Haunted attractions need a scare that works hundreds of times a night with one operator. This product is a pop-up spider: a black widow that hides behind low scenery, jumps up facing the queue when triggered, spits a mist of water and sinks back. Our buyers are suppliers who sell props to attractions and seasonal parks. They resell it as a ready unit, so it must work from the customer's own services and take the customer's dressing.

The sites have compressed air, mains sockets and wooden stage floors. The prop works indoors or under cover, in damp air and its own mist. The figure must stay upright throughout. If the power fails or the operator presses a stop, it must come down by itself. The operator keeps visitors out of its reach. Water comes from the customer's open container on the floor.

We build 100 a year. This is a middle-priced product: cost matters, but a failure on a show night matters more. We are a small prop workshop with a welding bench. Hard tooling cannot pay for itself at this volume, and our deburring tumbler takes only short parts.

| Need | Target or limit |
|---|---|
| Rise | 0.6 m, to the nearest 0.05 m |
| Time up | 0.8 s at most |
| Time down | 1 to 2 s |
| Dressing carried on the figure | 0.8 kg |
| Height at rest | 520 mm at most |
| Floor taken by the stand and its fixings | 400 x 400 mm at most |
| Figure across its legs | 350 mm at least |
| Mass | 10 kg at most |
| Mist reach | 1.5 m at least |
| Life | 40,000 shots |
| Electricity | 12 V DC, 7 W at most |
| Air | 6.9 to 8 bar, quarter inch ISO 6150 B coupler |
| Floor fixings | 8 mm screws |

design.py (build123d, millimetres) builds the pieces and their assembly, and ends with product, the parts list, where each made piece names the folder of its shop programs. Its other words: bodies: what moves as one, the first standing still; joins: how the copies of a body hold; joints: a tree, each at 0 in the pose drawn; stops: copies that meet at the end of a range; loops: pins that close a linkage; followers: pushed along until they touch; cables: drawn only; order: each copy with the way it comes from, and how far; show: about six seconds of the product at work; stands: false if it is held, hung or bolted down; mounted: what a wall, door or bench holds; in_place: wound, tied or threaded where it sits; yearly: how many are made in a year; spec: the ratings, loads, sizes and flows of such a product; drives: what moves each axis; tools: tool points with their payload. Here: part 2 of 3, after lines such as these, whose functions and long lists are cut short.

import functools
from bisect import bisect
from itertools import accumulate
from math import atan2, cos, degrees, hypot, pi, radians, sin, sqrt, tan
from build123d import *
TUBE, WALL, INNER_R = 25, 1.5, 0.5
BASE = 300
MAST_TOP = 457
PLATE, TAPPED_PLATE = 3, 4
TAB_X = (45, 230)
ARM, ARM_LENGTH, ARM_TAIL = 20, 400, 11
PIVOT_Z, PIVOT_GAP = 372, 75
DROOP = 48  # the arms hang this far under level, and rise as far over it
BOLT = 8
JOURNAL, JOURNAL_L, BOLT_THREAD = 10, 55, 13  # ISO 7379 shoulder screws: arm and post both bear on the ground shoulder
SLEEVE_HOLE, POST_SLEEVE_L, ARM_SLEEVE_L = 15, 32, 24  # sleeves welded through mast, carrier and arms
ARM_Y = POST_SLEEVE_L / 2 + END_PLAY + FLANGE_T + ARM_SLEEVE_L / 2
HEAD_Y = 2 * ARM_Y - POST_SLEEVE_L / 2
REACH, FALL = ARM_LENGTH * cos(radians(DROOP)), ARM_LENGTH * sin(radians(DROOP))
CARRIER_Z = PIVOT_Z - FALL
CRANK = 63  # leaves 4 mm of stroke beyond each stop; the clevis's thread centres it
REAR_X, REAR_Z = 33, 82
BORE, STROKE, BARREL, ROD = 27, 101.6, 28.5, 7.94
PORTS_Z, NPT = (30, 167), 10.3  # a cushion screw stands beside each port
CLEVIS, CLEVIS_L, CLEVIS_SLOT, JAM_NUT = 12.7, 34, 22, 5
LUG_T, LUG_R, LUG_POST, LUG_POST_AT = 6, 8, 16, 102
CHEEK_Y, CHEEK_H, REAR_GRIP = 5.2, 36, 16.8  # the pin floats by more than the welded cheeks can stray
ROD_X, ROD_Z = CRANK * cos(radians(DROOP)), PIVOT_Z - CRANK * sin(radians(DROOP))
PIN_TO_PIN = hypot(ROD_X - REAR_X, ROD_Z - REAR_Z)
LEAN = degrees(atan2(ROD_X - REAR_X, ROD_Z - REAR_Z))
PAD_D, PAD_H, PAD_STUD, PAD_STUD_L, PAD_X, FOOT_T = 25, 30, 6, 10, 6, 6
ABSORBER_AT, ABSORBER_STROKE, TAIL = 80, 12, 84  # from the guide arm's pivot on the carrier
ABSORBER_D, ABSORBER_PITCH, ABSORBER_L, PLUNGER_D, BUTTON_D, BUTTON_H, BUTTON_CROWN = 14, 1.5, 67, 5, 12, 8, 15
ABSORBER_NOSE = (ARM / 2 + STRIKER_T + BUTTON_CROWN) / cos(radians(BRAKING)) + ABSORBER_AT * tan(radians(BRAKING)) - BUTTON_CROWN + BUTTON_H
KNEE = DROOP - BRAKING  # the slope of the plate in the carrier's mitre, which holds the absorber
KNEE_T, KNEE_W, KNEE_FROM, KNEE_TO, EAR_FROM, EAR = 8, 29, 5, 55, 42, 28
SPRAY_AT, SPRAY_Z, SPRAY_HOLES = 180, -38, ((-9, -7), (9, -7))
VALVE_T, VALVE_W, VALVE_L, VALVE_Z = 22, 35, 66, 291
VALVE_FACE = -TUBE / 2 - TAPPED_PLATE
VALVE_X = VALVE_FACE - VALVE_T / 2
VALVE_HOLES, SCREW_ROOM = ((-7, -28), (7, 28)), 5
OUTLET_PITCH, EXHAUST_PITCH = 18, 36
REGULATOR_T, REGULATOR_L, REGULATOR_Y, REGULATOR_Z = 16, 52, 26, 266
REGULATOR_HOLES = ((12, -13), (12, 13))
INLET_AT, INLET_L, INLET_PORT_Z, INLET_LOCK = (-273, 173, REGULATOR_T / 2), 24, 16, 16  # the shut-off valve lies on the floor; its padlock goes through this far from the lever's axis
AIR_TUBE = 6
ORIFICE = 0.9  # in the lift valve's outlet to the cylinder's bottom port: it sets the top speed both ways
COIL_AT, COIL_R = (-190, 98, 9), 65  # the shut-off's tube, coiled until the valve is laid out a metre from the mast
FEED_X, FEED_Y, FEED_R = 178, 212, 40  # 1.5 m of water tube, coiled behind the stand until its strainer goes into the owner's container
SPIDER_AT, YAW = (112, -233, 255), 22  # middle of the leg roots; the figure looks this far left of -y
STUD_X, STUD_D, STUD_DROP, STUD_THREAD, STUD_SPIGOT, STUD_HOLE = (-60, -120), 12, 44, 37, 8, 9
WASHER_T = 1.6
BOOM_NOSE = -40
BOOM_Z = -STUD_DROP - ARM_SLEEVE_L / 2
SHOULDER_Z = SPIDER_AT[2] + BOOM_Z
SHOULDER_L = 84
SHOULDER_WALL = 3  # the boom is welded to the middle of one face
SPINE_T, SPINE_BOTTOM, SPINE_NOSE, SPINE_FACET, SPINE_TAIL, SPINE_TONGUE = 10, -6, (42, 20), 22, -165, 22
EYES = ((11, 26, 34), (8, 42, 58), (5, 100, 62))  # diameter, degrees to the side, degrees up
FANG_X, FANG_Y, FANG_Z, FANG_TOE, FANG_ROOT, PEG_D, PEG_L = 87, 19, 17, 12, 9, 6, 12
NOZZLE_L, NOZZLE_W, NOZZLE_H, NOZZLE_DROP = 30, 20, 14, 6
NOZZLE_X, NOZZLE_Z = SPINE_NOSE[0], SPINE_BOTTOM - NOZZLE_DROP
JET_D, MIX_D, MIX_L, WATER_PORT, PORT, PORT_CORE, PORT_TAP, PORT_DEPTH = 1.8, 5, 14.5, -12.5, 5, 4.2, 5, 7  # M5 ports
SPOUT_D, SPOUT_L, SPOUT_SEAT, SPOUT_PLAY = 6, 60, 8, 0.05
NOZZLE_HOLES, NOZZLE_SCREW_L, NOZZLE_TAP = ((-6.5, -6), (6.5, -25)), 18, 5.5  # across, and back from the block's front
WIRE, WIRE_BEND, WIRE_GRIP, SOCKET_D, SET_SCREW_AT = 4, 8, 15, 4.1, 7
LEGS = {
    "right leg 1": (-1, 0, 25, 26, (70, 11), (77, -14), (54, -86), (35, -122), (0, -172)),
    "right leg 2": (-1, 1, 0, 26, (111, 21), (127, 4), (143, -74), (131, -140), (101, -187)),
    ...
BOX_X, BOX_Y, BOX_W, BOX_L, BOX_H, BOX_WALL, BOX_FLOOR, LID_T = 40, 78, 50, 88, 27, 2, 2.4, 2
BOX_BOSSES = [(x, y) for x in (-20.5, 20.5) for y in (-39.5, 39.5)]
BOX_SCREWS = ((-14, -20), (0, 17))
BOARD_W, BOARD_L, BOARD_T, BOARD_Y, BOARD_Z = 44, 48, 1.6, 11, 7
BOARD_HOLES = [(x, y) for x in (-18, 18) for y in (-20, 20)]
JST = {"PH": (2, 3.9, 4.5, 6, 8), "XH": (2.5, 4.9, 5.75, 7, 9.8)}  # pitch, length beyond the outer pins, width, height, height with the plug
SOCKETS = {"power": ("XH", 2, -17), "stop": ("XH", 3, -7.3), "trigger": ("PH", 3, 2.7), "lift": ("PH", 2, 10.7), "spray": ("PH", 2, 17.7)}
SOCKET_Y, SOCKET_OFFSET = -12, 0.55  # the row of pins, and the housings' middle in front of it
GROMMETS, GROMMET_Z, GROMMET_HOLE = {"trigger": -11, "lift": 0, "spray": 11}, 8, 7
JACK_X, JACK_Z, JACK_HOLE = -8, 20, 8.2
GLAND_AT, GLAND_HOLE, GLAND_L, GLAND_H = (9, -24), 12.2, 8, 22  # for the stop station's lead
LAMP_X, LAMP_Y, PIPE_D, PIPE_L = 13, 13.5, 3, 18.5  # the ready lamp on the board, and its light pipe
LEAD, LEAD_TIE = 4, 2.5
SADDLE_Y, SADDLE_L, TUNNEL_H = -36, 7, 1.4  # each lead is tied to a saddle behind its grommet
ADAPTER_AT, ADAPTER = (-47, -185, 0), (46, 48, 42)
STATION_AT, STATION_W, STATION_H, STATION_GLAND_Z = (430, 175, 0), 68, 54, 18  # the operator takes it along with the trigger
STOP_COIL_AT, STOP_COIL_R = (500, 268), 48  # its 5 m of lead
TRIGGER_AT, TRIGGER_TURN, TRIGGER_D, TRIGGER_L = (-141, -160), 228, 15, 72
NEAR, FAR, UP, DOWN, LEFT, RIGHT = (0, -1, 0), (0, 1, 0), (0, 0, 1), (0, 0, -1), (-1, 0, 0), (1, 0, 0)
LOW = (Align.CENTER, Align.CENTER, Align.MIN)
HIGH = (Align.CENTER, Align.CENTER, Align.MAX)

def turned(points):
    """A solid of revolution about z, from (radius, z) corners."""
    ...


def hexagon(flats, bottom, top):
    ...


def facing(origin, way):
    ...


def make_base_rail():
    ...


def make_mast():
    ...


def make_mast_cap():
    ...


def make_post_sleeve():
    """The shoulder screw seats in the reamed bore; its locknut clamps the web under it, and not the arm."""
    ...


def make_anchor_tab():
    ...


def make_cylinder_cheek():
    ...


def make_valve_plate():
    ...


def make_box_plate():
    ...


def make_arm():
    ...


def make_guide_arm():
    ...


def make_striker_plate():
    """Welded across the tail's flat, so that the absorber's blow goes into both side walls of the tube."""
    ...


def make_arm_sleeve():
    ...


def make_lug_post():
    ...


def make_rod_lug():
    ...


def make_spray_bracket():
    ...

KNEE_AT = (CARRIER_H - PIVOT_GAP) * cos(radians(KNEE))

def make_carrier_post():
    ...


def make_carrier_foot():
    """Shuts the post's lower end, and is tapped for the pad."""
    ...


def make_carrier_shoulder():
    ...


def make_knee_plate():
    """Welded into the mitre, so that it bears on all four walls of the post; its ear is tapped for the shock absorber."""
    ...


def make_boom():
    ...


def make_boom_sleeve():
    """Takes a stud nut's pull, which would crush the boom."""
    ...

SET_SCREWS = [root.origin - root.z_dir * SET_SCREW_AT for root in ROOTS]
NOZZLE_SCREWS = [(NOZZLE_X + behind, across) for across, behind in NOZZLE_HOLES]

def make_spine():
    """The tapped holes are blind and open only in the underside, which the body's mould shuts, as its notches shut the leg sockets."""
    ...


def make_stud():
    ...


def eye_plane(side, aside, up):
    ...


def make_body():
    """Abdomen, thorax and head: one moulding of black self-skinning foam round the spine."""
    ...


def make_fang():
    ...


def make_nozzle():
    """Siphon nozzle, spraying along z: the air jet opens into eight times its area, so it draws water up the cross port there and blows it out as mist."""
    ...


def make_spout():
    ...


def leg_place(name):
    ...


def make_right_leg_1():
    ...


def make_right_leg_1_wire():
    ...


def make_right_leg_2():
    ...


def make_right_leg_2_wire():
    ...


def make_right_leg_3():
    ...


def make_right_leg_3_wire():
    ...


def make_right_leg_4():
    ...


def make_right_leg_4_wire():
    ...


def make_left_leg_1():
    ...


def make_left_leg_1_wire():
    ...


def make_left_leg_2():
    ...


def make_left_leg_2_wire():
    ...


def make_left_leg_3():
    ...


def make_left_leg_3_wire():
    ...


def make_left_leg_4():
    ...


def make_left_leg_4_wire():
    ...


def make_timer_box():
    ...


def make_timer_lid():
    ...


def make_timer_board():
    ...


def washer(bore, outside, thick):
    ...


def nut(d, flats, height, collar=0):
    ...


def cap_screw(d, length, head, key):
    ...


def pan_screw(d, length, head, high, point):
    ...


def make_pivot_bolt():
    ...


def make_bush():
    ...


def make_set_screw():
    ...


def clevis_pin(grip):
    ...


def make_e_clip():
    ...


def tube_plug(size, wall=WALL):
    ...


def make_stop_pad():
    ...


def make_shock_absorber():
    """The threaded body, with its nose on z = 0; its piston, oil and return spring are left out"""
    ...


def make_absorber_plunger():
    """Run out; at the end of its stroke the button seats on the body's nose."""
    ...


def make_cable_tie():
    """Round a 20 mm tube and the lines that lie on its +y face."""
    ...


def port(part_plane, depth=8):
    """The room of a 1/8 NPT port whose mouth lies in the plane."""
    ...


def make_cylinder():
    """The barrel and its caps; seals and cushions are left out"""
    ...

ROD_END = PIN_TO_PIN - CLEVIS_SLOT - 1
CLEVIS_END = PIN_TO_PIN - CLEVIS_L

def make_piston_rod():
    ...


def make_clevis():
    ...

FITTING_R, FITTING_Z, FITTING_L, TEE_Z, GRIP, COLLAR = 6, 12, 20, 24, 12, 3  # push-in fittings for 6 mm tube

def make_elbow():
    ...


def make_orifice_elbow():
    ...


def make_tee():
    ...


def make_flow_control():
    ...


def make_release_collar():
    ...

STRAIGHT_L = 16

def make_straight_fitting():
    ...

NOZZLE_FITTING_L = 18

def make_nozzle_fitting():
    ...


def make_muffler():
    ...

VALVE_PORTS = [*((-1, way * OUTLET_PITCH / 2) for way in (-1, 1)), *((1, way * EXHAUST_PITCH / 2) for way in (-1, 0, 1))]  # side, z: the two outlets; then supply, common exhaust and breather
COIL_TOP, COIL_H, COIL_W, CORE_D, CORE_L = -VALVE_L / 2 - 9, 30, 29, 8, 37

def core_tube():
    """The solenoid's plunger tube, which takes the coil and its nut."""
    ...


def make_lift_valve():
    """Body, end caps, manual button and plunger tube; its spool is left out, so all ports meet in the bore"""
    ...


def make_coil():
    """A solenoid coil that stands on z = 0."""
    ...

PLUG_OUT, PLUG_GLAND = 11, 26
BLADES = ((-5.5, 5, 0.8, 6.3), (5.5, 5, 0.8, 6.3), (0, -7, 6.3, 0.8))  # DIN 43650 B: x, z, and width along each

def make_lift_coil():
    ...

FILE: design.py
def make_coil_plug():
    """DIN 43650 B plug: it seats on y = 0 and its gland points down."""
    with BuildPart() as part:
        Box(20, 2 * PLUG_OUT, 28, align=(Align.CENTER, Align.MAX, Align.CENTER))
        fillet(part.edges().filter_by(Axis.Y), 2.5)
        with Locations((0, -PLUG_OUT, 0)):
            add(hexagon(14, -PLUG_GLAND + 5, -14))
            Cylinder(5.5, PLUG_GLAND, align=HIGH)
            with Locations((0, 0, -PLUG_GLAND)):
                Cylinder(LEAD / 2, 12, align=LOW, mode=Mode.SUBTRACT)
        for x, z, across, high in BLADES:
            with Locations((x, 0, -z)):
                Box(across + 0.1, 16, high + 0.1, mode=Mode.SUBTRACT)
        with Locations(facing((0, -2 * PLUG_OUT, 0), NEAR)):
            Hole(1.6)
    return part.part


def make_plug_lamp():
    return turned([(0, 0), (3, 0), (3, 1.5), (1.8, 2.7), (0, 3)])


SPRAY_L, SPRAY_H, SPRAY_PORT_Z = 30, 24, 3


def make_spray_valve():
    with BuildPart() as part:
        Box(SPRAY_L, VALVE_T, SPRAY_H)
        chamfer(part.edges().filter_by(Axis.X), 0.8)
        with Locations((0, 0, SPRAY_H / 2)):
            add(core_tube())
        for way in (-1, 1):
            add(port(facing((way * SPRAY_L / 2, 0, SPRAY_PORT_Z), (way, 0, 0))), mode=Mode.SUBTRACT)
        with Locations(facing((0, 0, SPRAY_PORT_Z), (1, 0, 0))):
            Cylinder(1.5, SPRAY_L, mode=Mode.SUBTRACT)
        with BuildSketch(Plane.XZ):
            with Locations(*SPRAY_HOLES):
                Circle(2.15)
        extrude(amount=VALVE_T, both=True, mode=Mode.SUBTRACT)
    return part.part


def make_regulator():
    with BuildPart() as part:
        with Locations((0, 4, 0)):
            Box(REGULATOR_T, 26, 36)
        fillet(part.edges().filter_by(Axis.X), 3)
        Cylinder(6.5, REGULATOR_L)
        with Locations(facing((0, 17, 0), (0, 1, 0))):
            add(turned([(0, 0), (5.5, 0), (5.5, 5), (7.5, 5), (7, 18), (0, 18)]))
        Cylinder(2, REGULATOR_L, mode=Mode.SUBTRACT)
        with Locations(*(facing((0, 0, way * REGULATOR_L / 2), (0, 0, way)) for way in (-1, 1))):
            Cylinder(AIR_TUBE / 2 + 0.05, GRIP, align=HIGH, mode=Mode.SUBTRACT)
        with BuildSketch(Plane.YZ):
            with Locations(*REGULATOR_HOLES):
                Circle(2.15)
        extrude(amount=REGULATOR_T, both=True, mode=Mode.SUBTRACT)
    return part.part


def make_shut_off():
    """Air comes in at the end and leaves at the side; a quarter turn of the lever shuts it off, vents the prop and brings the lever's hole over the ear's, for a padlock."""
    with BuildPart() as part:
        Box(REGULATOR_T, REGULATOR_T, INLET_L, align=LOW)
        chamfer(part.edges().filter_by(Axis.Z), 1)
        with Locations((0, 0, INLET_L)):
            Cylinder(6.5, 2, align=LOW)
        with Locations((0, 0, INLET_L - 3)):  # the ear
            Box(12, INLET_LOCK + 6, 3, align=(Align.CENTER, Align.MIN, Align.MIN))
        with Locations((6, 0, INLET_L + 2)):  # the lever, turned on
            Box(INLET_LOCK + 12, 12, 3, align=(Align.MAX, Align.CENTER, Align.MIN))
        with Locations((0, INLET_LOCK, INLET_L + 1), (-INLET_LOCK, 0, INLET_L + 6)):
            Cylinder(3.5, 5, align=HIGH, mode=Mode.SUBTRACT)
        for mouth, depth in ((facing((0, 0, 0), DOWN), INLET_PORT_Z + 2), (facing((-REGULATOR_T / 2, 0, INLET_PORT_Z), LEFT), REGULATOR_T / 2 + 2)):
            add(port(mouth), mode=Mode.SUBTRACT)
            with Locations(mouth):
                Cylinder(2.2, depth, align=HIGH, mode=Mode.SUBTRACT)
    return part.part


def make_coupler_plug():
    """1/4 inch industrial interchange (ISO 6150 B) plug."""
    with BuildPart() as part:
        add(hexagon(14, 0, 6))
        add(turned([(0, -6), (NPT / 2, -6), (NPT / 2, 0), (5.9, 0), (5.9, 11), (4, 12.5), (4, 16), (5.9, 17.5), (5.9, 20), (3.95, 22), (3.95, 29), (0, 29)]))
        Hole(2.4)
    return part.part


WATER_ELBOW_Z, WATER_ELBOW_L = 7, 14


def make_water_elbow():
    with BuildPart() as part:
        add(turned([(0, -3), (PORT / 2, -3), (PORT / 2, 0), (3.4, 0), (3.4, 10.5), (0, 10.5)]))
        add(hexagon(7, 0, 3.5))
        with Locations(facing((0, 0, WATER_ELBOW_Z), (1, 0, 0))):
            add(turned([(0, 0), (2.1, 0), (2.1, 9), (2.5, 9), (1.9, WATER_ELBOW_L), (0, WATER_ELBOW_L)]))
            Cylinder(1, WATER_ELBOW_L, align=LOW, mode=Mode.SUBTRACT)
        with Locations((0, 0, WATER_ELBOW_Z + 1.5)):
            Cylinder(1.1, 20, align=HIGH, mode=Mode.SUBTRACT)
    return part.part


WATER_END_R, CHECK_L, STRAINER_L = 7, 40, 34


def make_check_valve():
    return turned([(1.2, 0), (2, 0), (2.4, 6), (2.1, 6), (2.1, 11), (WATER_END_R, 13), (WATER_END_R, 27), (2.1, 29), (2.1, 34), (2.4, 34), (2, CHECK_L), (1.2, CHECK_L)])


def make_strainer():
    return turned([(1.2, 0), (2, 0), (2.4, 6), (2.1, 6), (2.1, 10), (WATER_END_R, 12), (WATER_END_R, STRAINER_L - 2), (5, STRAINER_L), (1.2, STRAINER_L)])


# ================================================================ Bought electric parts and eyes
def eye(d):
    with BuildPart() as part:
        with Locations((0, 0, d * 0.04)):
            Sphere(d / 2)
        split(bisect_by=Plane.XY, keep=Keep.TOP)
    return part.part


def make_adapter():
    with BuildPart() as part:
        Box(*ADAPTER, align=LOW)
        fillet(part.edges(), 3.5)
        with Locations((0, -ADAPTER[1] / 2, ADAPTER[2] / 2)):
            Box(32, 1, 25, mode=Mode.SUBTRACT)  # the rating label's recess
        with Locations(*((x, ADAPTER[1] / 2, 14) for x in (-6.35, 6.35))):
            Box(1.5, 16, 6.35, align=(Align.CENTER, Align.MIN, Align.CENTER))  # NEMA 1-15 blades
        with Locations(facing((12, ADAPTER[1] / 2, 33), (0, 1, 0))):
            Cone(3.5, 2.2, 10, align=LOW)
    return part.part


BOOT_L = 36


def make_trigger():
    r = TRIGGER_D / 2
    return turned([(0, 0), (r - 1, 0), (r, 1), (r, 20), (r - 0.5, 20.5), (r, 21), (r, TRIGGER_L - 7), (r - 2, TRIGGER_L - 3), (4.1, TRIGGER_L - 3), (4.1, TRIGGER_L - 10), (0, TRIGGER_L - 10)])


def make_trigger_button():
    return turned([(0, TRIGGER_L - 10), (4, TRIGGER_L - 10), (4, TRIGGER_L), (3, TRIGGER_L + 1), (0, TRIGGER_L + 1)])


def make_trigger_boot():
    ribs = [(r - 0.7 * k / 2, -4 * k - dz) for k in range(7) for r, dz in ((6.8, 0), (6.8, 2.4), (5.8, 2.4), (5.8, 4))]
    return turned([(LEAD / 2, 0), *ribs, (3, -BOOT_L), (LEAD / 2, -BOOT_L)])


def gland_cap():
    return turned([(LEAD / 2, 0), (6, 0), (6, 5.5), (8.35, 5.5), (8.35, 16), (7.9, 17.2), (6, GLAND_H), (LEAD / 2, GLAND_H)])


def make_gland():
    with BuildPart() as part:
        add(gland_cap())
        add(hexagon(15, 0, 3.5))
        Cylinder(6, GLAND_L, align=HIGH)
        Hole(LEAD / 2)
    return part.part


def make_stop_station():
    """The box with its gland; the contact block inside is left out"""
    with BuildPart() as part:
        with BuildSketch():
            RectangleRounded(STATION_W, STATION_W, 6)
        extrude(amount=STATION_H)
        fillet(part.edges().group_by(Axis.Z)[-1], 3)
        with Locations((0, 0, STATION_H)):
            Cylinder(14.5, 10, align=LOW)
        with Locations((0, 0, STATION_H + 10)):
            Hole(8.05, 20)
        with Locations(facing((0, STATION_W / 2, STATION_GLAND_Z), FAR)):
            add(gland_cap())
    return part.part


def make_stop_button():
    return turned([(0, -10), (8, -10), (8, 15), (20, 15), (20, 21), (17, 25), (9, 27.5), (0, 28)])


def make_light_pipe():
    return turned([(0, -PIPE_L), (PIPE_D / 2, -PIPE_L), (PIPE_D / 2, 0), (2.3, 0), (2.3, 0.5), (1.2, 1.2), (0, 1.2)])


def make_jack():
    return turned([(0, -13), (3.25, -13), (3.25, -8), (4, -8), (4, 0), (5, 0), (5, 2), (2.75, 2), (2.75, -8), (0, -8)])


DC_PLUG_L = 28


def make_dc_plug():
    return turned([(0, -9.5), (2.76, -9.5), (2.76, 0), (4.5, 0), (4.5, 18), (3, 20), (2, DC_PLUG_L), (0, DC_PLUG_L)])


def make_grommet():
    r = GROMMET_HOLE / 2
    return turned([(LEAD / 2, 2), (4.8, 2), (4.8, 0), (r, 0), (r, -BOX_WALL), (r + 0.6, -BOX_WALL), (r - 0.3, -BOX_WALL - 2), (LEAD / 2, -BOX_WALL - 2)])


def make_lead_tie():
    """A small cable tie, drawn tight round a lead and its saddle."""
    drop, top = GROMMET_Z - BOX_FLOOR - TUNNEL_H, (Align.CENTER, Align.MAX)
    with BuildPart() as part:
        with BuildSketch():
            Circle(LEAD / 2 + 1)
            Rectangle(LEAD + 2, drop + 1, align=top)
            with Locations((0, LEAD / 2 + 2)):
                Rectangle(4.5, 3.5)
            Circle(LEAD / 2, mode=Mode.SUBTRACT)
            Rectangle(LEAD, drop, align=top, mode=Mode.SUBTRACT)
        extrude(amount=LEAD_TIE / 2, both=True)
    return part.part


def pin_span(name):
    series, ways, _ = SOCKETS[name]
    return (ways - 1) * JST[series][0]


def socket(name):
    """An upright JST header with its plug in, about the middle of its pins."""
    _, ends, width, height, mated = JST[SOCKETS[name][0]]
    length = pin_span(name) + ends
    with BuildPart() as part:
        with Locations((0, -SOCKET_OFFSET)):
            Box(length, width, height, align=LOW)
            Box(length - 0.5, width - 0.9, mated, align=LOW)
    return part.part


# ================================================================ Places
def frame(origin, z, x=None):
    return Plane(origin=origin, x_dir=x, z_dir=z).location


BASE_X = (BASE - TUBE) / 2
DRIVEN = Pos(0, ARM_Y, PIVOT_Z) * Rot(0, DROOP, 0)
GUIDE = Pos(0, 0, PIVOT_GAP) * DRIVEN
SLOPE = Pos(REACH, 0, CARRIER_Z + PIVOT_GAP) * Rot(0, -KNEE, 0)
ABSORBER = SLOPE * Pos(ABSORBER_AT, ARM_Y, 0)
FOOT = Pos(REACH, 0, TUBE + PAD_H)
PIVOTS = [(0, PIVOT_Z), (0, PIVOT_Z + PIVOT_GAP), (REACH, CARRIER_Z), (REACH, CARRIER_Z + PIVOT_GAP)]
RAM = Pos(REAR_X, 0, REAR_Z) * Rot(0, LEAN, 0)
SPIDER = Pos(SPIDER_AT) * Rot(0, 0, -90 - YAW)
VALVE = Pos(VALVE_X, 0, VALVE_Z)
SPRAY = DRIVEN * Pos(SPRAY_AT, -ARM / 2 - TAPPED_PLATE - VALVE_T / 2, SPRAY_Z)
REGULATOR = Pos(-TUBE / 2 + REGULATOR_T / 2, REGULATOR_Y, REGULATOR_Z)
BOX = Pos(BOX_X, BOX_Y, TAPPED_PLATE)
BOARD = BOX * Pos(0, BOARD_Y, BOARD_Z)
SOCKET_AT = {name: BOARD * Pos(x, SOCKET_Y, BOARD_T) for name, (_, _, x) in SOCKETS.items()}
INLET = frame(INLET_AT, RIGHT, DOWN)
COIL = Pos(COIL_AT)
TRIGGER = Pos(*TRIGGER_AT, TRIGGER_D / 2) * Rot(0, 0, TRIGGER_TURN) * Rot(0, 90, 0)
NOZZLE = SPIDER * frame((NOZZLE_X, 0, NOZZLE_Z), RIGHT, DOWN)
WATER_ELBOW = NOZZLE * frame((NOZZLE_H - NOZZLE_DROP, 0, WATER_PORT), RIGHT, DOWN)
NOZZLE_FITTING = NOZZLE * frame((0, 0, -NOZZLE_L), DOWN, FAR)
GLAND = BOX * Pos(*GLAND_AT, BOX_H + LID_T)
STATION = Pos(STATION_AT)
CONTROLS = [RAM * frame((0, -BARREL / 2, z), NEAR, way) for z, way in zip(PORTS_Z, ((1, 0, -0.1), (-1, 0, 0.75)))]
ELBOWS = [VALVE * frame((0, -VALVE_W / 2, -OUTLET_PITCH / 2), NEAR, (1, 0, -1.1)), VALVE * frame((0, -VALVE_W / 2, OUTLET_PITCH / 2), NEAR, (-0.15, 0, 1)), SPRAY * frame((-SPRAY_L / 2, 0, SPRAY_PORT_Z), LEFT, FAR),
          INLET * frame((-REGULATOR_T / 2, 0, INLET_PORT_Z), LEFT, NEAR)]
TEE = VALVE * frame((0, VALVE_W / 2, -EXHAUST_PITCH / 2), FAR, UP)
STRAIGHT = SPRAY * frame((SPRAY_L / 2, 0, SPRAY_PORT_Z), RIGHT)
LIFT_COIL = VALVE * frame((0, 0, COIL_TOP), DOWN, RIGHT)
COIL_PLUG = VALVE * Pos(0, -COIL_W / 2, COIL_TOP - COIL_H / 2)
SPRAY_COIL = SPRAY * Pos(0, 0, SPRAY_H / 2) * Rot(0, 0, 90)
JACK = BOX * frame((JACK_X, -BOX_L / 2, JACK_Z), NEAR)
CHECK_VALVE, STRAINER = frame((112, BASE / 2 + 11, WATER_END_R), RIGHT), frame((FEED_X - 10, FEED_Y - 4, WATER_END_R), RIGHT)
ARM_TIES, BOOM_TIES = (116, 275), (-190, -90)
MOUTH = frame((FITTING_L, 0, FITTING_Z), RIGHT)


def at(place, *point):
    return tuple(round(v, 3) for v in (place * Pos(*point)).position)


def way(place, *direction):
    return tuple(round(v, 5) for v in ((place * Pos(*direction)).position - place.position).normalized())


if __name__ == "__main__":
    rail, post_sleeve, tab, cheek, arm_sleeve = make_base_rail(), make_post_sleeve(), make_anchor_tab(), make_cylinder_cheek(), make_arm_sleeve()
    bush, bolt, locknut, clip, tie = make_bush(), make_pivot_bolt(), nut(BOLT, 13, 6.8, 2.4), make_e_clip(), make_cable_tie()
    stud, stud_washer, boom_sleeve, set_screw, fang = make_stud(), washer(8.4, 16, WASHER_T), make_boom_sleeve(), make_set_screw(), make_fang()
    large_eye, middle_eye, small_eye = (eye(d) for d, _, _ in EYES)
    control, collar, elbow, muffler, coil_nut = make_flow_control(), make_release_collar(), make_elbow(), make_muffler(), washer(CORE_D, 14, 5)
    valve_screw, valve_washer, regulator_screw, nozzle_screw = cap_screw(4, 30, 7, 3), washer(4.3, 9, 0.8), cap_screw(4, 20, 7, 3), cap_screw(3, NOZZLE_SCREW_L, 5.5, 2.5)
    box_screw, lid_screw, board_screw = pan_screw(3, 6, 5.6, 2.4, 0.4), pan_screw(2.9, 9.5, 5.5, 2.4, 2.3), pan_screw(2.2, 6.5, 4.2, 1.8, 1.7)
    grommet, lead_tie, coil_socket = make_grommet(), make_lead_tie(), socket("lift")
    valve_screws = [*(VALVE * frame((-VALVE_T / 2, y, z), LEFT) for y, z in VALVE_HOLES), *(SPRAY * frame((x, -VALVE_T / 2, z), NEAR) for x, z in SPRAY_HOLES)]
    assembly = Compound(children=[
        *[Pos(BASE_X, 0, TUBE / 2) * Rot(0, 0, turn) * Pos(0, BASE_X, 0) * rail for turn in (90, 180, 270, 0)],  # Base rail
        Pos(0, 0, 0) * make_mast(),  # Mast-1
        *[frame((x, 0, z), FAR) * post_sleeve for x, z in PIVOTS],  # Post sleeve
        *[Pos(x, y, 0) * tab for y in (TUBE - BASE / 2, BASE / 2) for x in TAB_X],  # Anchor tab
        *[frame((REAR_X, y, REAR_Z), NEAR, RIGHT) * cheek for y in (-CHEEK_Y, CHEEK_Y + PLATE)],  # Cylinder cheek
        frame((VALVE_FACE, 0, 0), RIGHT, FAR) * make_valve_plate(),  # Valve plate-1
        Pos(BOX_X, BOX_Y, 0) * make_box_plate(),  # Box plate-1
        DRIVEN * make_arm(),  # Arm-1
        GUIDE * make_guide_arm(),  # Guide arm-1
        GUIDE * Pos(ARM_LENGTH + ABSORBER_AT, 0, ARM / 2) * make_striker_plate(),  # Striker plate-1
        *[frame((x, ARM_Y, z), FAR) * arm_sleeve for x, z in PIVOTS],  # Arm sleeve
        *[frame((x, ARM_Y + side * ARM_SLEEVE_L / 2, z), (0, side, 0)) * bush for x, z in PIVOTS for side in (-1, 1)],  # Bush
        *[frame((x, HEAD_Y, z), FAR) * bolt for x, z in PIVOTS],  # Pivot bolt
        *[frame((x, -POST_SLEEVE_L / 2, z), NEAR) * locknut for x, z in PIVOTS],  # Pivot nut
        DRIVEN * frame((LUG_POST_AT, -ARM / 2, 0), NEAR, RIGHT) * make_lug_post(),  # Lug post-1
        DRIVEN * frame((CRANK, LUG_T / 2 - ARM_Y, 0), NEAR, RIGHT) * make_rod_lug(),  # Rod lug-1
        DRIVEN * make_spray_bracket(),  # Spray bracket-1
        Pos(REACH, 0, CARRIER_Z) * make_carrier_post(),  # Carrier post-1
        Pos(REACH, 0, SHOULDER_Z) * make_carrier_shoulder(),  # Carrier shoulder-1
        FOOT * make_carrier_foot(),  # Carrier foot-1
        FOOT * frame((PAD_X, 0, 0), DOWN) * make_stop_pad(),  # Stop pad-1
        SLOPE * Pos(0, 0, KNEE_AT) * make_knee_plate(),  # Knee plate-1
        ABSORBER * Pos(0, 0, ABSORBER_NOSE) * make_shock_absorber(),  # Shock absorber-1
        ABSORBER * Pos(0, 0, ABSORBER_NOSE) * make_absorber_plunger(),  # Absorber plunger-1
        ABSORBER * Pos(0, 0, KNEE_AT + KNEE_T) * nut(ABSORBER_D, 21, 7),  # Absorber nut-1
        SPIDER * Pos(0, 0, BOOM_Z) * make_boom(),  # Boom-1
        *[SPIDER * Pos(x, 0, BOOM_Z) * boom_sleeve for x in STUD_X],  # Boom sleeve
        Pos(0, 0, MAST_TOP) * make_mast_cap(),  # Mast cap-1
        frame((REACH - SHOULDER_L, 0, SHOULDER_Z), LEFT, UP) * tube_plug(TUBE, SHOULDER_WALL),  # Carrier plug-1
        SPIDER * frame((BOOM_NOSE, 0, BOOM_Z), RIGHT, UP) * tube_plug(ARM),  # Boom plug-1
        RAM * make_cylinder(),  # Cylinder-1
        RAM * make_piston_rod(),  # Piston rod-1
        RAM * Pos(0, 0, CLEVIS_END - JAM_NUT) * nut(ROD, 12.7, JAM_NUT),  # Jam nut-1
        RAM * Pos(0, 0, PIN_TO_PIN) * make_clevis(),  # Clevis-1
        frame((REAR_X, -REAR_GRIP / 2, REAR_Z), NEAR) * clevis_pin(REAR_GRIP),  # Rear pin-1
        frame((ROD_X, -CLEVIS / 2, ROD_Z), NEAR) * clevis_pin(CLEVIS),  # Rod pin-1
        *[frame((x, y + 0.22, z), FAR, gap) * clip for x, y, z, gap in ((REAR_X, REAR_GRIP / 2, REAR_Z, LEFT), (ROD_X, CLEVIS / 2, ROD_Z, DOWN))],  # Pin clip
        *[place * control for place in CONTROLS],  # Flow control
        *[place * MOUTH * collar for place in CONTROLS],  # Release collar
        VALVE * make_lift_valve(),  # Lift valve-1
        LIFT_COIL * make_lift_coil(),  # Lift coil-1
        COIL_PLUG * make_coil_plug(),  # Coil plug-1
        COIL_PLUG * Pos(-3, -PLUG_OUT - 5, 14) * make_plug_lamp(),  # Plug lamp-1
        COIL_PLUG * frame((0, -2 * PLUG_OUT, 0), NEAR) * pan_screw(3, 30, 5.6, 2.4, 0.4),  # Plug screw-1
        SPRAY * make_spray_valve(),  # Spray valve-1
        SPRAY_COIL * make_coil(),  # Spray coil-1
        *[place * Pos(0, 0, COIL_H) * coil_nut for place in (LIFT_COIL, SPRAY_COIL)],  # Coil nut
        *[place * valve_washer for place in valve_screws],  # Valve washer
        *[place * Pos(0, 0, 0.8) * valve_screw for place in valve_screws],  # Valve screw
        ELBOWS[0] * make_orifice_elbow(),  # Orifice elbow-1
        *[place * elbow for place in ELBOWS[1:]],  # Elbow
        TEE * make_tee(),  # Tee-1
        STRAIGHT * make_straight_fitting(),  # Straight fitting-1
        *[VALVE * frame((0, VALVE_W / 2, z * EXHAUST_PITCH / 2), FAR) * muffler for z in (0, 1)],  # Muffler
        REGULATOR * make_regulator(),  # Regulator-1
        *[REGULATOR * frame((REGULATOR_T / 2, y, z), RIGHT) * regulator_screw for y, z in REGULATOR_HOLES],  # Regulator screw
        INLET * make_shut_off(),  # Shut-off valve-1
        INLET * Rot(180, 0, 30) * make_coupler_plug(),  # Coupler plug-1
        CHECK_VALVE * make_check_valve(),  # Check valve-1
        STRAINER * make_strainer(),  # Strainer-1
        *[place * tie for place in (DRIVEN * Pos(ARM_TIES[0], 0, 0), DRIVEN * Pos(ARM_TIES[1], 0, 0) * Rot(-90, 0, 0), *(SPIDER * Pos(x, 0, BOOM_Z) for x in BOOM_TIES))],  # Cable tie
        SPIDER * make_spine(),  # Spine-1
        *[SPIDER * Pos(x, 0, -STUD_DROP) * stud for x in STUD_X],  # Stud
        *[SPIDER * frame((x, 0, -STUD_DROP - ARM_SLEEVE_L), DOWN) * stud_washer for x in STUD_X],  # Stud washer
        *[SPIDER * frame((x, 0, -STUD_DROP - ARM_SLEEVE_L - WASHER_T), DOWN) * locknut for x in STUD_X],  # Stud nut
        *[SPIDER * frame((p.X, p.Y, -WIRE / 2 - 4), DOWN) * set_screw for p in SET_SCREWS],  # Set screw
        SPIDER * make_body(),  # Body-1
        SPIDER * leg_place("right leg 1") * make_right_leg_1(),  # Right leg 1-1
        SPIDER * leg_place("right leg 1") * make_right_leg_1_wire(),  # Right leg 1 wire-1
        SPIDER * leg_place("right leg 2") * make_right_leg_2(),  # Right leg 2-1
        SPIDER * leg_place("right leg 2") * make_right_leg_2_wire(),  # Right leg 2 wire-1
        SPIDER * leg_place("right leg 3") * make_right_leg_3(),  # Right leg 3-1
        SPIDER * leg_place("right leg 3") * make_right_leg_3_wire(),  # Right leg 3 wire-1
        SPIDER * leg_place("right leg 4") * make_right_leg_4(),  # Right leg 4-1
        SPIDER * leg_place("right leg 4") * make_right_leg_4_wire(),  # Right leg 4 wire-1
        SPIDER * leg_place("left leg 1") * make_left_leg_1(),  # Left leg 1-1
        SPIDER * leg_place("left leg 1") * make_left_leg_1_wire(),  # Left leg 1 wire-1
        SPIDER * leg_place("left leg 2") * make_left_leg_2(),  # Left leg 2-1
        SPIDER * leg_place("left leg 2") * make_left_leg_2_wire(),  # Left leg 2 wire-1
        SPIDER * leg_place("left leg 3") * make_left_leg_3(),  # Left leg 3-1
        SPIDER * leg_place("left leg 3") * make_left_leg_3_wire(),  # Left leg 3 wire-1
        SPIDER * leg_place("left leg 4") * make_left_leg_4(),  # Left leg 4-1
        SPIDER * leg_place("left leg 4") * make_left_leg_4_wire(),  # Left leg 4 wire-1
        *[SPIDER * eye_plane(side, *EYES[0][1:]).location * large_eye for side in (-1, 1)],  # Large eye
        *[SPIDER * eye_plane(side, *EYES[1][1:]).location * middle_eye for side in (-1, 1)],  # Middle eye
        *[SPIDER * eye_plane(side, *EYES[2][1:]).location * small_eye for side in (-1, 1)],  # Small eye
        *[SPIDER * Pos(FANG_X, side * FANG_Y, FANG_Z) * Rot(90 - side * FANG_TOE, 0, 0) * fang for side in (-1, 1)],  # Fang
        NOZZLE * make_nozzle(),  # Nozzle-1
        NOZZLE * Pos(0, 0, -SPOUT_SEAT) * make_spout(),  # Spout-1
        *[SPIDER * frame((x, y, SPINE_BOTTOM - NOZZLE_H), DOWN) * nozzle_screw for x, y in NOZZLE_SCREWS],  # Nozzle screw
        NOZZLE_FITTING * make_nozzle_fitting(),  # Nozzle fitting-1
        WATER_ELBOW * make_water_elbow(),  # Water elbow-1
        BOX * make_timer_box(),  # Timer box-1
        BOX * Pos(0, 0, BOX_H) * make_timer_lid(),  # Timer lid-1
        BOARD * make_timer_board(),  # Timer board-1
        SOCKET_AT["power"] * socket("power"),  # Power socket-1
        SOCKET_AT["stop"] * socket("stop"),  # Stop socket-1
        SOCKET_AT["trigger"] * socket("trigger"),  # Trigger socket-1
        *[SOCKET_AT[name] * coil_socket for name in ("lift", "spray")],  # Socket
        *[BOX * Pos(x, y, BOX_FLOOR) * box_screw for x, y in BOX_SCREWS],  # Box screw
        *[BOARD * Pos(x, y, BOARD_T) * board_screw for x, y in BOARD_HOLES],  # Board screw
        *[BOX * Pos(x, y, BOX_H + LID_T) * lid_screw for x, y in BOX_BOSSES],  # Lid screw
        *[BOX * frame((x, -BOX_L / 2, GROMMET_Z), NEAR) * grommet for x in GROMMETS.values()],  # Grommet
        *[BOX * frame((x, SADDLE_Y, GROMMET_Z), FAR, LEFT) * lead_tie for x in GROMMETS.values()],  # Lead tie
        JACK * make_jack(),  # Power jack-1
        JACK * Pos(0, 0, -BOX_WALL - 2) * Rot(0, 0, 90) * nut(8, 10, 2),  # Jack nut-1
        JACK * Pos(0, 0, 2) * make_dc_plug(),  # DC plug-1
        GLAND * make_gland(),  # Gland-1
        GLAND * Pos(0, 0, -LID_T - 4) * nut(12, 15, 4),  # Gland nut-1
        STATION * make_stop_station(),  # Stop station-1
        STATION * Pos(0, 0, STATION_H) * make_stop_button(),  # Stop button-1
        BOX * Pos(LAMP_X, BOARD_Y + LAMP_Y, BOX_H + LID_T) * make_light_pipe(),  # Light pipe-1
        Pos(ADAPTER_AT) * make_adapter(),  # Adapter-1
        TRIGGER * make_trigger(),  # Trigger-1
        TRIGGER * make_trigger_button(),  # Trigger button-1
        TRIGGER * make_trigger_boot(),  # Trigger boot-1
    ])


# ================================================================ Tubes and leads
def line(d, finish, start, end, *stretches):
    """A tube or lead: it leaves along start, passes the points of each (body, points) stretch, and arrives along end."""
    points = [(body, Vector(p)) for body, stretch in stretches for p in stretch]
    steps = [b[1] - a[1] for a, b in zip(points, points[1:])]
    ways = [Vector(start), *(a.normalized() * b.length + b.normalized() * a.length for a, b in zip(steps, steps[1:])), Vector(end)]
    return {"d": d, "finish": finish, "through": [[body, [round(v, 2) for v in p], [round(v, 3) for v in w.normalized()]] for (body, p), w in zip(points, ways)]}


def on(place, *points):
    return [at(place, *p) for p in points]


def back(direction):
    return tuple(-v for v in direction)


def mouth(fitting, past=0):
    return at(fitting * MOUTH, 0, 0, past)


def on_coil(angle, spread=3.7):
    """Three turns that lie side by side, as the corners of a triangle."""
    r = COIL_R + spread * cos(radians(angle / 3))
    return at(COIL, r * cos(radians(angle)), r * sin(radians(angle)), spread * sin(radians(angle / 3)))


def feed_coil():
    return [(FEED_X + FEED_R * sin(radians(a)), FEED_Y - FEED_R * cos(radians(a)), 3.2 + 6.2 * a / 360) for a in range(45, 1981, 45)]

def hank():
    """The trigger lead: eight long turns, and three tight ones round their waist."""
    waist = Pos(-41, -43, 43) * Rot(0, 0, -20)
    outer = ((-50, 0, 34), (-57, 61, 31), (-21, 125, 30), (27, 122, 39), (19, 64, 42), (-18, 12, 42)), ((-38, -94, 22), (-61, -145, 6), (-98, -180, 3), (-125, -174, 3), (-102, -127, 4), (-68, -76, 16))
    inner = ((-39, -7, 46), (-30, 35, 45), (-21, 73, 45), (-21, 60, 57), (-28, 23, 58), (-35, -12, 55)), ((-64, -101, 38), (-87, -147, 34), (-107, -173, 29), (-104, -157, 17), (-84, -127, 20), (-63, -88, 30))
    points = []
    for turn in range(8):
        upper, lower = ([Vector(a) + (Vector(b) - Vector(a)) * turn / 7 + Vector(0, 0, 3 * (turn % 2)) for a, b in zip(*pair)] for pair in zip(outer, inner))
        x, z = 2 + 4 * (turn % 2), 4 * (turn // 2 - 1.5)
        points += [at(waist, -x, 0, z), *upper, at(waist, x, 0, z), *lower]
    return points + [at(waist, -13 * cos(radians(a)), a / 80 - 7, 13 * sin(radians(a))) for a in range(0, 1141, 60)]


def lead_bundle():
    """The adapter's spare lead, in three turns between the adapter and the rail."""
    loop = ((-20, -146, 31), (-10, -118, 28), (-6, -92, 28), (-19, -84, 31), (-33, -104, 36), (-46, -134, 39), (-44, -154, 40), (-31, -158, 38))
    return [(x, y, z + 2.4 * turn) for turn in range(3) for x, y, z in loop][:-5]


def stop_coil():
    """Three layers of five turns, wound outward and inward by turns."""
    points = []
    for angle in range(0, 15 * 360, 45):
        layer, turn = divmod(angle / 360, 5)
        r = STOP_COIL_R + (LEAD + 0.5) * (turn if layer % 2 else 5 - turn) - 10
        points.append((STOP_COIL_AT[0] + r * sin(radians(angle)), STOP_COIL_AT[1] - r * cos(radians(angle)), LEAD / 2 + 0.2 + (LEAD + 0.5) * (layer + max(turn - 4, 0))))
    return points


def cores(name, ends, heading, *via):
    """Two cores from the outer pins of a socket's plug to two terminals, by way of points in the box."""
    top = JST[SOCKETS[name][0]][-1]
    return [line(1.2, finish, UP, heading, ("stand", [at(SOCKET_AT[name], side * pin_span(name) / 2, 0, top), *on(BOX, *((a + side, b, c) for a, b, c in via)), end]))
            for side, finish, end in zip((-1, 1), ("red plastic", "black plastic"), ends)]


def grommet_ends(name):
    return on(BOX, *((GROMMETS[name] + side, SADDLE_Y + SADDLE_L / 2, GROMMET_Z) for side in (-0.9, 0.9)))


def into_box(name):
    return on(BOX, *((GROMMETS[name], y, GROMMET_Z) for y in (-BOX_L / 2 - 4, SADDLE_Y + SADDLE_L / 2)))


AIR, WATER, TAN = "#74b9a6 plastic", "#b9cdbd plastic", "#8d7b55 plastic"
BESIDE = ARM / 2 + AIR_TUBE / 2 + 0.4  # a tube's middle, tied to an arm or the boom
# Supply: one rail, 12 V 2 A from the plug-in adapter, through the jack to the timer board (1.1 A resettable fuse); the board makes 5 V, 10 mA for its controller.
# Stop button: latching and normally closed, on 5 m of black lead to the "stop" socket, so that it stands by the operator. It breaks the 12 V ahead of both coils and the controller:
#   both valves drop, the cylinder vents, and the spider sinks by its own weight. Released, the controller starts with its outputs off and waits for a fresh press of the trigger.
# Lift coil, 12 V 0.25 A: low-side transistor Q1 with its diode, "lift" socket, tan lead up the mast.
# Spray coil, 12 V 0.25 A: low-side transistor Q2 with its diode, "spray" socket, black lead along the driven arm.
# Trigger: a normally open hand button from the controller's input to ground, "trigger" socket, the tan lead in the hank. There are no brakes, encoders or fans.
# Plugs on the board: power JST XH 2-way, stop XH 3-way, trigger PH 3-way, both coils PH 2-way with 12 V on pin 1.
# Water: strainer, feed coil, check valve, then along the driven arm and the boom to the nozzle, 0.9 m at most above the floor. The water stands under 0.24 m, or it would drip.
# Air: coupler plug, shut-off, coiled tube, regulator, tee; from there the lift valve, and the spray valve with the nozzle.
# The lift valve is fed at its lower end port (3); its middle port (1) and upper end port (5) carry mufflers. Energised, it joins 3 to the cylinder's bottom port through the orifice
# The top flow control slows the rise (shut right off at 8 bar, it traps 9.1 bar), and the bottom one sets the return, 1.5 s.
cables = [
    line(AIR_TUBE, AIR, way(ELBOWS[3], 1, 0, 0), UP, ("stand", [mouth(ELBOWS[3]), *(on_coil(a) for a in range(180, 991, 30)), (-140, 28, 8), (-98, 28, 30), (-72, 28, 90), (-56, 28, 155), (-30, 27, 203), at(REGULATOR, 0, 0, -REGULATOR_L / 2)])),
    line(17, "#b8b68a plastic", way(COIL * Rot(0, 0, 200), 0, 1, 0), way(COIL * Rot(0, 0, 260), 0, 1, 0), ("stand", [on_coil(a, 0) for a in range(200, 261, 30)])),
    line(AIR_TUBE, AIR, UP, DOWN, ("stand", [at(REGULATOR, 0, 0, REGULATOR_L / 2), (-7, 28, 312), (-19, 37, 318), at(TEE, FITTING_L, 0, TEE_Z)])),
    line(AIR_TUBE, AIR, way(ELBOWS[0], 1, 0, 0), back(way(CONTROLS[0], 1, 0, 0)), ("stand", [mouth(ELBOWS[0]), (14, -31, 238), (52, -29, 196)]), ("cylinder", [(76, -27, 150), (72, -26, 120), mouth(CONTROLS[0], COLLAR)])),
    line(AIR_TUBE, AIR, way(ELBOWS[1], 1, 0, 0), back(way(CONTROLS[1], 1, 0, 0)), ("stand", [mouth(ELBOWS[1]), (-37, -24, 352), (-39, -19, 380), (-50, -33, 403), (-61, -51, 390), (-59, -56, 360), (-48, -53, 331), (-24, -43, 298)]), ("cylinder", [mouth(CONTROLS[1], COLLAR)])),
    line(AIR_TUBE, AIR, DOWN, NEAR, ("stand", [at(TEE, -FITTING_L, 0, TEE_Z), (-23, 44, 232), (-3, 52, 218), (18, 60, 240), (24, 60, 310), (29, 62, 358), (48, 58, 362)]),
         ("driven arm", [*on(DRIVEN, (ARM_TIES[0] - 22, BESIDE + 2, -6), (ARM_TIES[0], BESIDE, -6), (138, 23, -19), (152, 16, -33)), mouth(ELBOWS[2])])),
    line(AIR_TUBE, AIR, way(DRIVEN, 1, 0, 0), way(SPIDER, 1, 0, 0),
         ("driven arm", [at(STRAIGHT, 0, 0, STRAIGHT_L), *on(DRIVEN, (ARM_TIES[1] - 18, -6, -BESIDE - 2), (ARM_TIES[1], -4, -BESIDE), (ARM_TIES[1] + 18, -6, -BESIDE - 1), (350, -48, -8))]),
         ("carrier", [(REACH - 2, -36, CARRIER_Z), (REACH + 16, -38, CARRIER_Z + 26), (REACH - 12, -36, 165), *on(SPIDER, (BOOM_TIES[0] - 22, BESIDE + 12, BOOM_Z + 2), *((x, BESIDE, BOOM_Z + 4) for x in (BOOM_TIES[0], -160, BOOM_TIES[1], -66)), (-46, BESIDE, BOOM_Z + 16), (-28, 6, -20)), at(NOZZLE_FITTING, 0, 0, NOZZLE_FITTING_L)])),
    line(AIR_TUBE, WATER, LEFT, way(SPIDER, 1, 0, 0), ("stand", [at(CHECK_VALVE, 0, 0, 0), (88, 156, 24), (78, 132, 38), (52, 88, 70), (32, 62, 160), (30, 68, 290), (30, 70, 360), (48, 66, 374)]),
         ("driven arm", on(DRIVEN, (ARM_TIES[0] - 22, BESIDE + 2, 0.5), (ARM_TIES[0], BESIDE, 0.5), (190, BESIDE, 0), (236, BESIDE + 1, -10), (ARM_TIES[1], 4, -BESIDE), (ARM_TIES[1] + 22, 1, -BESIDE - 3), (352, -44, -17))),
         ("carrier", [(REACH - 2, -36, CARRIER_Z - 8), (REACH + 24, -38, CARRIER_Z + 24), (REACH - 6, -40, 160), *on(SPIDER, (BOOM_TIES[0] - 22, BESIDE + 12, BOOM_Z - 6), *((x, BESIDE, BOOM_Z - 4) for x in (BOOM_TIES[0], -160, BOOM_TIES[1], -64)), (-34, BESIDE, BOOM_Z + 8), (-8, 5, -32)), at(WATER_ELBOW, WATER_ELBOW_L, 0, WATER_ELBOW_Z)])),
    line(AIR_TUBE, WATER, RIGHT, RIGHT, ("stand", [at(CHECK_VALVE, 0, 0, CHECK_L), *feed_coil(), (FEED_X - 23, FEED_Y + 26, 28), (FEED_X - 27, FEED_Y + 6, 13), at(STRAINER, 0, 0, 0)])),
    line(LEAD, TAN, DOWN, FAR, ("stand", [at(COIL_PLUG, 0, -PLUG_OUT, -PLUG_GLAND), (-18, -21, 169), (-25, -20, 100), (-17, -21, 56), (8, -22, 38), (33, -10, 20), *into_box("lift")])),
    line(LEAD, "black rubber", back(way(DRIVEN, 1, 0, 0)), FAR, ("driven arm", [at(SPRAY_COIL, 0, COIL_W / 2, 22), *on(DRIVEN, (150, -25, -2), (138, -20, 7), (135, -5, 13.5), (130, 9, 13), (ARM_TIES[0], BESIDE - 0.5, 6.5), (ARM_TIES[0] - 22, BESIDE + 2, 6.5))]),
         ("stand", [(48, 52, 380), (22, 53, 378), (22, 50, 300), (21, 34, 180), (28, 26, 80), (46, 10, 34), (51, 12, 15), *into_box("spray")])),
    line(LEAD, TAN, way(TRIGGER, 0, 0, -1), FAR, ("stand", [at(TRIGGER, 0, 0, -BOOT_L), (-101, -106, 6), (-74, -68, 16), *hank(), (-18, -32, 40), (6, -31, 30), (24, -18, 14), (28, 6, 9), *into_box("trigger")])),
    line(2, "black rubber", FAR, FAR, ("stand", [at(Pos(ADAPTER_AT), 12, ADAPTER[1] / 2 + 10, 33), *lead_bundle(), (8, -66, 30), (26, -44, 20), (32, -18, 27), at(JACK, 0, 0, 2 + DC_PLUG_L)])),
    line(LEAD, "black rubber", UP, NEAR, ("stand", [at(GLAND, 0, 0, -GLAND_L), at(GLAND, 0, 0, GLAND_H), at(GLAND, 0, 1, GLAND_H + 8), (52, 72, 76), (64, 100, 54), (76, 122, 32), (88, 146, 29), (116, 153, 17), (170, 153, 8), (240, 153, 6), (300, 168, 2.2), (380, 217, 2.2), (450, 219, 2.2),
                                                    *stop_coil(), (476, 238, 22), (458, 262, 22), (438, 256, 19), at(STATION, 0, STATION_W / 2 + GLAND_H, STATION_GLAND_Z)])),
    *cores("power", on(BOX, *((JACK_X + side, 13 - BOX_L / 2, JACK_Z) for side in (-2, 2))), NEAR, (-15.5, -8.5, 23.5), (-9, -22, 21)),
    *cores("stop", on(GLAND, *((side, 0, -GLAND_L) for side in (-0.9, 0.9))), UP, (-6.5, -8, 22.5), (-2, -15, 15), (5, -21, 13)),
    *cores("trigger", grommet_ends("trigger"), NEAR, (1, -7.5, 23.5), (-6, -19, 17), (-10, -27, 9.5)),
    *cores("lift", grommet_ends("lift"), NEAR, (8, -8, 21.5), (-0.5, -19, 17), (-1, -27, 10)),
    *cores("spray", grommet_ends("spray"), NEAR, (18, -8, 22), (19, -20, 17), (15.5, -27, 9)),
]


# ================================================================ Product
def copies(name, *numbers):
    return [f"{name}-{n}" for n in numbers or (1,)]


def made(name, material, finish):
    return {name: {"folder": name.lower().replace(" ", "_"), "material": material, "finish": finish}}


def bought(what, material, finish, grams, *threads):
    return {"bought": what, "material": material, "finish": finish, "grams": grams, **({"threads": list(threads)} if threads else {})}


def thread(male, d, pitch, start, end):
    return {"male": male, "d": d, "pitch": pitch, "from": list(start), "to": list(end)}


def npt(start, end, male=False):
    return thread(male, NPT, 0.941, start, end)


def put(names, source=None, travel=40):
    return {"put": [names] if isinstance(names, str) else names, **({"from": list(source), "travel": travel} if source else {})}


def group(name, *steps):
    return {"group": name, "steps": list(steps)}


def arm_steps(arm, n):
    return [put(arm), put(copies("Arm sleeve", n, n + 2), FAR)]


def pivot_steps(n):
    return [put(f"Pivot bolt-{n}", FAR, 80), put(f"Pivot nut-{n}", NEAR)]


def bush_steps(n):
    return [put(copies("Bush", 2 * n - 1, 2 * n + 3), NEAR, 20), put(copies("Bush", 2 * n, 2 * n + 4), FAR, 20)]


STEEL, PAINT, HIDE, FOAM, BLACK = "mild steel S235", "#33281f paint", "#171717 paint", "#171717 plastic", "black plastic"
LINK_STEEL, PLUG = "structural steel S355", "#2a231d plastic"
LEG_NAMES = [name.capitalize() for name in LEGS]
BOARD_SOCKETS = ["Power socket-1", "Stop socket-1", "Trigger socket-1", *copies("Socket", 1, 2)]
STEM = npt((0, 0, 0), (0, 0, -6), male=True)
AIR_CYLINDER = "double-acting air cylinder, 1-1/16 inch bore, 4 inch stroke, adjustable cushions at both ends, rear pivot, 10 bar"
FLOW_CONTROL = "meter-out elbow flow control 1/8 NPT x 6 mm, lockable"
SHOCK_ABSORBER = "self-compensating hydraulic shock absorber M14x1.5, 12 mm stroke, 20 J, 50 to 200 kg, with return spring and integral stop"
COIL_CONNECTOR = "keyed valve plug DIN 43650 B with lamp and cable gland, 10 A"
STOP_STATION = "emergency stop station, latching 40 mm mushroom switch, normally closed, 24 V 3 A"
HAND_BUTTON = "pendant push button switch, normally open, 24 V 1 A"
RAM_WAY, ABSORBER_WAY, AHEAD, ARM_UP, ARM_OUT = way(RAM, 0, 0, 1), way(ABSORBER, 0, 0, 1), way(SPIDER, 1, 0, 0), way(DRIVEN, 0, 0, 1), way(DRIVEN, 1, 0, 0)
SPOUT_END = at(NOZZLE, 0, 0, SPOUT_L - SPOUT_SEAT - 2)

product = {
    "name": "Pop-up spitting spider",
    "yearly": 100,
    "pieces": {
        **{key: value for name in ("Base rail", "Mast", "Mast cap", "Anchor tab", "Cylinder cheek", "Valve plate", "Box plate", "Lug post", "Rod lug", "Spray bracket", "Carrier foot") for key, value in made(name, STEEL, PAINT).items()},
        **{key: value for name in ("Post sleeve", "Arm", "Guide arm", "Striker plate", "Arm sleeve", "Carrier post", "Knee plate", "Carrier shoulder", "Boom", "Boom sleeve") for key, value in made(name, LINK_STEEL, PAINT).items()},
        **made("Spine", STEEL, HIDE), **made("Stud", STEEL, HIDE),
        **made("Body", "foam", FOAM),
        **{key: value for name in LEG_NAMES for key, value in {**made(name, "foam", FOAM), **made(f"{name} wire", STEEL, "zinc steel")}.items()},
        **made("Fang", "resin", "#1f1816 plastic"), **made("Nozzle", "brass C360", HIDE), **made("Spout", "brass C260", HIDE),
        **made("Timer box", "ASA", BLACK), **made("Timer lid", "ASA", BLACK), **made("Timer board", "FR4", "green plastic"),
        "Bush": bought("flanged wrapped bronze bush 10 x 12 x 12, flange 18 x 1, PTFE lined", "phosphor bronze", "bronze", 4.5),
        "Pivot bolt": bought("hardened and ground shoulder screw ISO 7379 10 x 55, M8, 12.9", "hardened shaft steel", "blackened steel", 48, thread(True, BOLT, 1.25, (0, 0, -JOURNAL_L), (0, 0, -JOURNAL_L - BOLT_THREAD))),
        "Pivot nut": {"bought": "ISO7040 M8", "finish": "blackened steel"},
        "Stop pad": bought("rubber buffer 25 x 30 with M6 x 10 stud, 55 Shore A", "rubber NR", "black rubber", 25, thread(True, PAD_STUD, 1, (0, 0, 0), (0, 0, -PAD_STUD_L))),
        "Shock absorber": bought(SHOCK_ABSORBER, "hardened shaft steel", "blackened steel", 58, thread(True, ABSORBER_D, ABSORBER_PITCH, (0, 0, 0), (0, 0, ABSORBER_L - 6))),
        "Absorber plunger": bought(SHOCK_ABSORBER, "hardened shaft steel", "chrome", 11),
        "Absorber nut": {"bought": "ISO4035 M14x1.5", "finish": "blackened steel"},
        "Carrier plug": bought("ribbed plug for 25 x 3 square tube, 11.5 mm shank", "LDPE", PLUG, 3.5), "Boom plug": bought("ribbed plug for 20 x 1.5 square tube, 11.5 mm shank", "LDPE", PLUG, 2.5),
        "Cylinder": bought(AIR_CYLINDER, "stainless steel 304", "#b9a583 paint", 190, *(npt((0, -BARREL / 2, z), (0, 7.2 - BARREL / 2, z)) for z in PORTS_Z)),
        "Piston rod": bought(AIR_CYLINDER, "stainless steel 304", "chrome", 85, thread(True, ROD, 1.058, (0, 0, ROD_END - 20), (0, 0, ROD_END))),
        "Jam nut": bought("jam nut 5/16-24", STEEL, "zinc steel", 3.5, thread(False, ROD, 1.058, (0, 0, 0), (0, 0, JAM_NUT))),
        "Clevis": bought("long rod clevis 5/16-24 for a 1/4 inch pin", STEEL, "zinc steel", 25, thread(False, ROD, 1.058, (0, 0, -CLEVIS_L), (0, 0, -CLEVIS_SLOT))),
        "Rear pin": bought("hardened grooved clevis pin 1/4 inch, 17 mm from head to groove", "hardened shaft steel", "zinc steel", 6),
        "Rod pin": bought("hardened grooved clevis pin 1/4 x 1/2 inch", "hardened shaft steel", "zinc steel", 5),
        "Pin clip": {"bought": "DIN6799 5"},
        "Flow control": bought(FLOW_CONTROL, "brass C360", "nickel", 17, STEM),
        "Release collar": bought(FLOW_CONTROL, "acetal (POM)", "#c0281e plastic", 0.5),
        "Lift valve": bought("5/2 direct-acting balanced-spool valve 1/8 NPT, spring return, Cv 0.1, 0 to 8.3 bar at any port", "aluminium 6061-T6", "#b5ab90 paint", 150, *(npt((0, side * VALVE_W / 2, z), (0, side * (VALVE_W / 2 - 8), z)) for side, z in VALVE_PORTS),
                             thread(True, CORE_D, 0.75, (0, 0, COIL_TOP - COIL_H + 1), (0, 0, COIL_TOP - CORE_L))),
        "Lift coil": bought("solenoid coil 12 V 3 W, DIN 43650 B", "PA6-GF30", "#2c2e2a plastic", 60, thread(False, 3, 0.5, (0, COIL_W / 2, COIL_H / 2), (0, COIL_W / 2 - 10, COIL_H / 2))),
        "Coil plug": bought(COIL_CONNECTOR, "PA6", "#3a2c22 plastic", 18), "Plug lamp": bought(COIL_CONNECTOR, "PC", "#c0281e plastic", 0.1),
        "Spray valve": bought("2/2 normally closed valve 1/8 NPT, 8.3 bar", "aluminium 6061-T6", "#b5ab90 paint", 50, *(npt((side * SPRAY_L / 2, 0, SPRAY_PORT_Z), (side * (SPRAY_L / 2 - 8), 0, SPRAY_PORT_Z)) for side in (-1, 1)),
                              thread(True, CORE_D, 0.75, (0, 0, SPRAY_H / 2 + COIL_H - 1), (0, 0, SPRAY_H / 2 + CORE_L))),
        "Spray coil": bought("solenoid coil 12 V 3 W, flying lead", "PA6-GF30", "#2c2420 plastic", 60),
        "Coil nut": bought("knurled coil nut M8x0.75", "PA6", BLACK, 1, thread(False, CORE_D, 0.75, (0, 0, 0), (0, 0, 5))),
        "Valve washer": {"bought": "ISO7089 M4"}, "Valve screw": {"bought": "ISO4762 M4x30"}, "Regulator screw": {"bought": "ISO4762 M4x20"}, "Plug screw": {"bought": "ISO7045 M3x30"},
        "Elbow": bought("swivel push-in elbow 1/8 NPT x 6 mm", "brass C360", "nickel", 12, STEM),
        "Orifice elbow": bought(f"swivel push-in elbow 1/8 NPT x 6 mm with a fixed {ORIFICE} mm orifice", "brass C360", "nickel", 12, STEM),
        "Tee": bought("swivel push-in branch tee 1/8 NPT x 6 mm", "brass C360", "nickel", 20, STEM),
        "Straight fitting": bought("push-in fitting 1/8 NPT x 6 mm", "brass C360", "nickel", 9, STEM),
        "Muffler": bought("sintered bronze muffler 1/8 NPT", "sintered bronze", "bronze", 7, STEM),
        "Regulator": bought("in-line regulator with mesh filter for 6 mm tube, 1 to 8 bar", "PBT-GF30", "#3c3c38 plastic", 45),
        "Shut-off valve": bought("lockable venting angle shut-off valve 1/8 NPT", "brass C360", "brass", 60, npt((0, 0, 0), (0, 0, 8)), npt((-REGULATOR_T / 2, 0, INLET_PORT_Z), (8 - REGULATOR_T / 2, 0, INLET_PORT_Z))),
        "Coupler plug": bought("quick-coupler plug 1/4 inch ISO 6150 B x 1/8 NPT", "brass C360", "brass", 20, STEM),
        "Check valve": bought("barbed water check valve for 6 mm tube", "PP", "white plastic", 3),
        "Strainer": bought("weighted suction strainer for 6 mm tube", "stainless steel 304", "stainless steel", 25),
        "Water elbow": bought("swivel barb elbow M5 for 6 mm tube", "brass C360", "blackened steel", 4, thread(True, PORT, 0.8, (0, 0, 0), (0, 0, -3))),
        "Nozzle fitting": bought("push-in fitting M5 x 6 mm, 10 bar", "brass C360", "blackened steel", 5, thread(True, PORT, 0.8, (0, 0, 0), (0, 0, -3.5))),
        "Nozzle screw": {"bought": f"ISO4762 M3x{NOZZLE_SCREW_L}", "finish": "stainless steel"},
        "Cable tie": bought("cable tie 4 mm", "PA6", BLACK, 0.6),
        "Stud washer": {"bought": "ISO7089 M8", "finish": "blackened steel"}, "Stud nut": {"bought": "ISO7040 M8", "finish": "blackened steel"}, "Set screw": {"bought": "ISO4026 M4x4", "finish": "blackened steel"},
        **{name: bought(f"black acrylic cabochon eye {d} mm", "acrylic", "#050505 plastic", round(d**3 / 3000, 2)) for name, (d, _, _) in zip(("Large eye", "Middle eye", "Small eye"), EYES)},
        "Power socket": bought("keyed JST XH 2-way socket with its plug, 3 A", "PA6", "white plastic", 0.5),
        "Stop socket": bought("keyed JST XH 3-way socket with its plug, 3 A", "PA6", "white plastic", 0.7),
        "Trigger socket": bought("keyed JST PH 3-way socket with its plug, 2 A", "PA6", "white plastic", 0.4),
        "Socket": bought("keyed JST PH 2-way socket with its plug, 2 A", "PA6", "white plastic", 0.3),
        "Box screw": {"bought": "ISO7045 M3x6"}, "Board screw": {"bought": "TAPPING 2.2x6.5"}, "Lid screw": {"bought": "TAPPING 2.9x9.5", "finish": "blackened steel"},
        "Grommet": bought("grommet for 4 mm cable", "rubber EPDM", "black rubber", 0.4), "Lead tie": bought("cable tie 2.5 mm", "PA6", BLACK, 0.1),
        "Power jack": {"bought": "JACK 5.5x2.1"},
        "Jack nut": bought("panel nut M8x1", "brass C360", "nickel", 0.7, thread(False, 8, 1, (0, 0, 0), (0, 0, 2))),
        "DC plug": bought("barrel plug 5.5 x 2.1 on the adapter's lead", "PVC", BLACK, 5),
        "Stop station": bought(STOP_STATION, "PC-ABS", "#d9b21c plastic", 120), "Stop button": bought(STOP_STATION, "PA6", "#c0281e plastic", 15),
        "Gland": {"bought": "GLAND M12", "finish": BLACK}, "Gland nut": bought("gland lock nut M12x1.5", "PA6", BLACK, 0.5, thread(False, 12, 1.5, (0, 0, 0), (0, 0, 4))),
        "Light pipe": bought("panel light pipe 3 mm", "PC", "clear", 0.2),
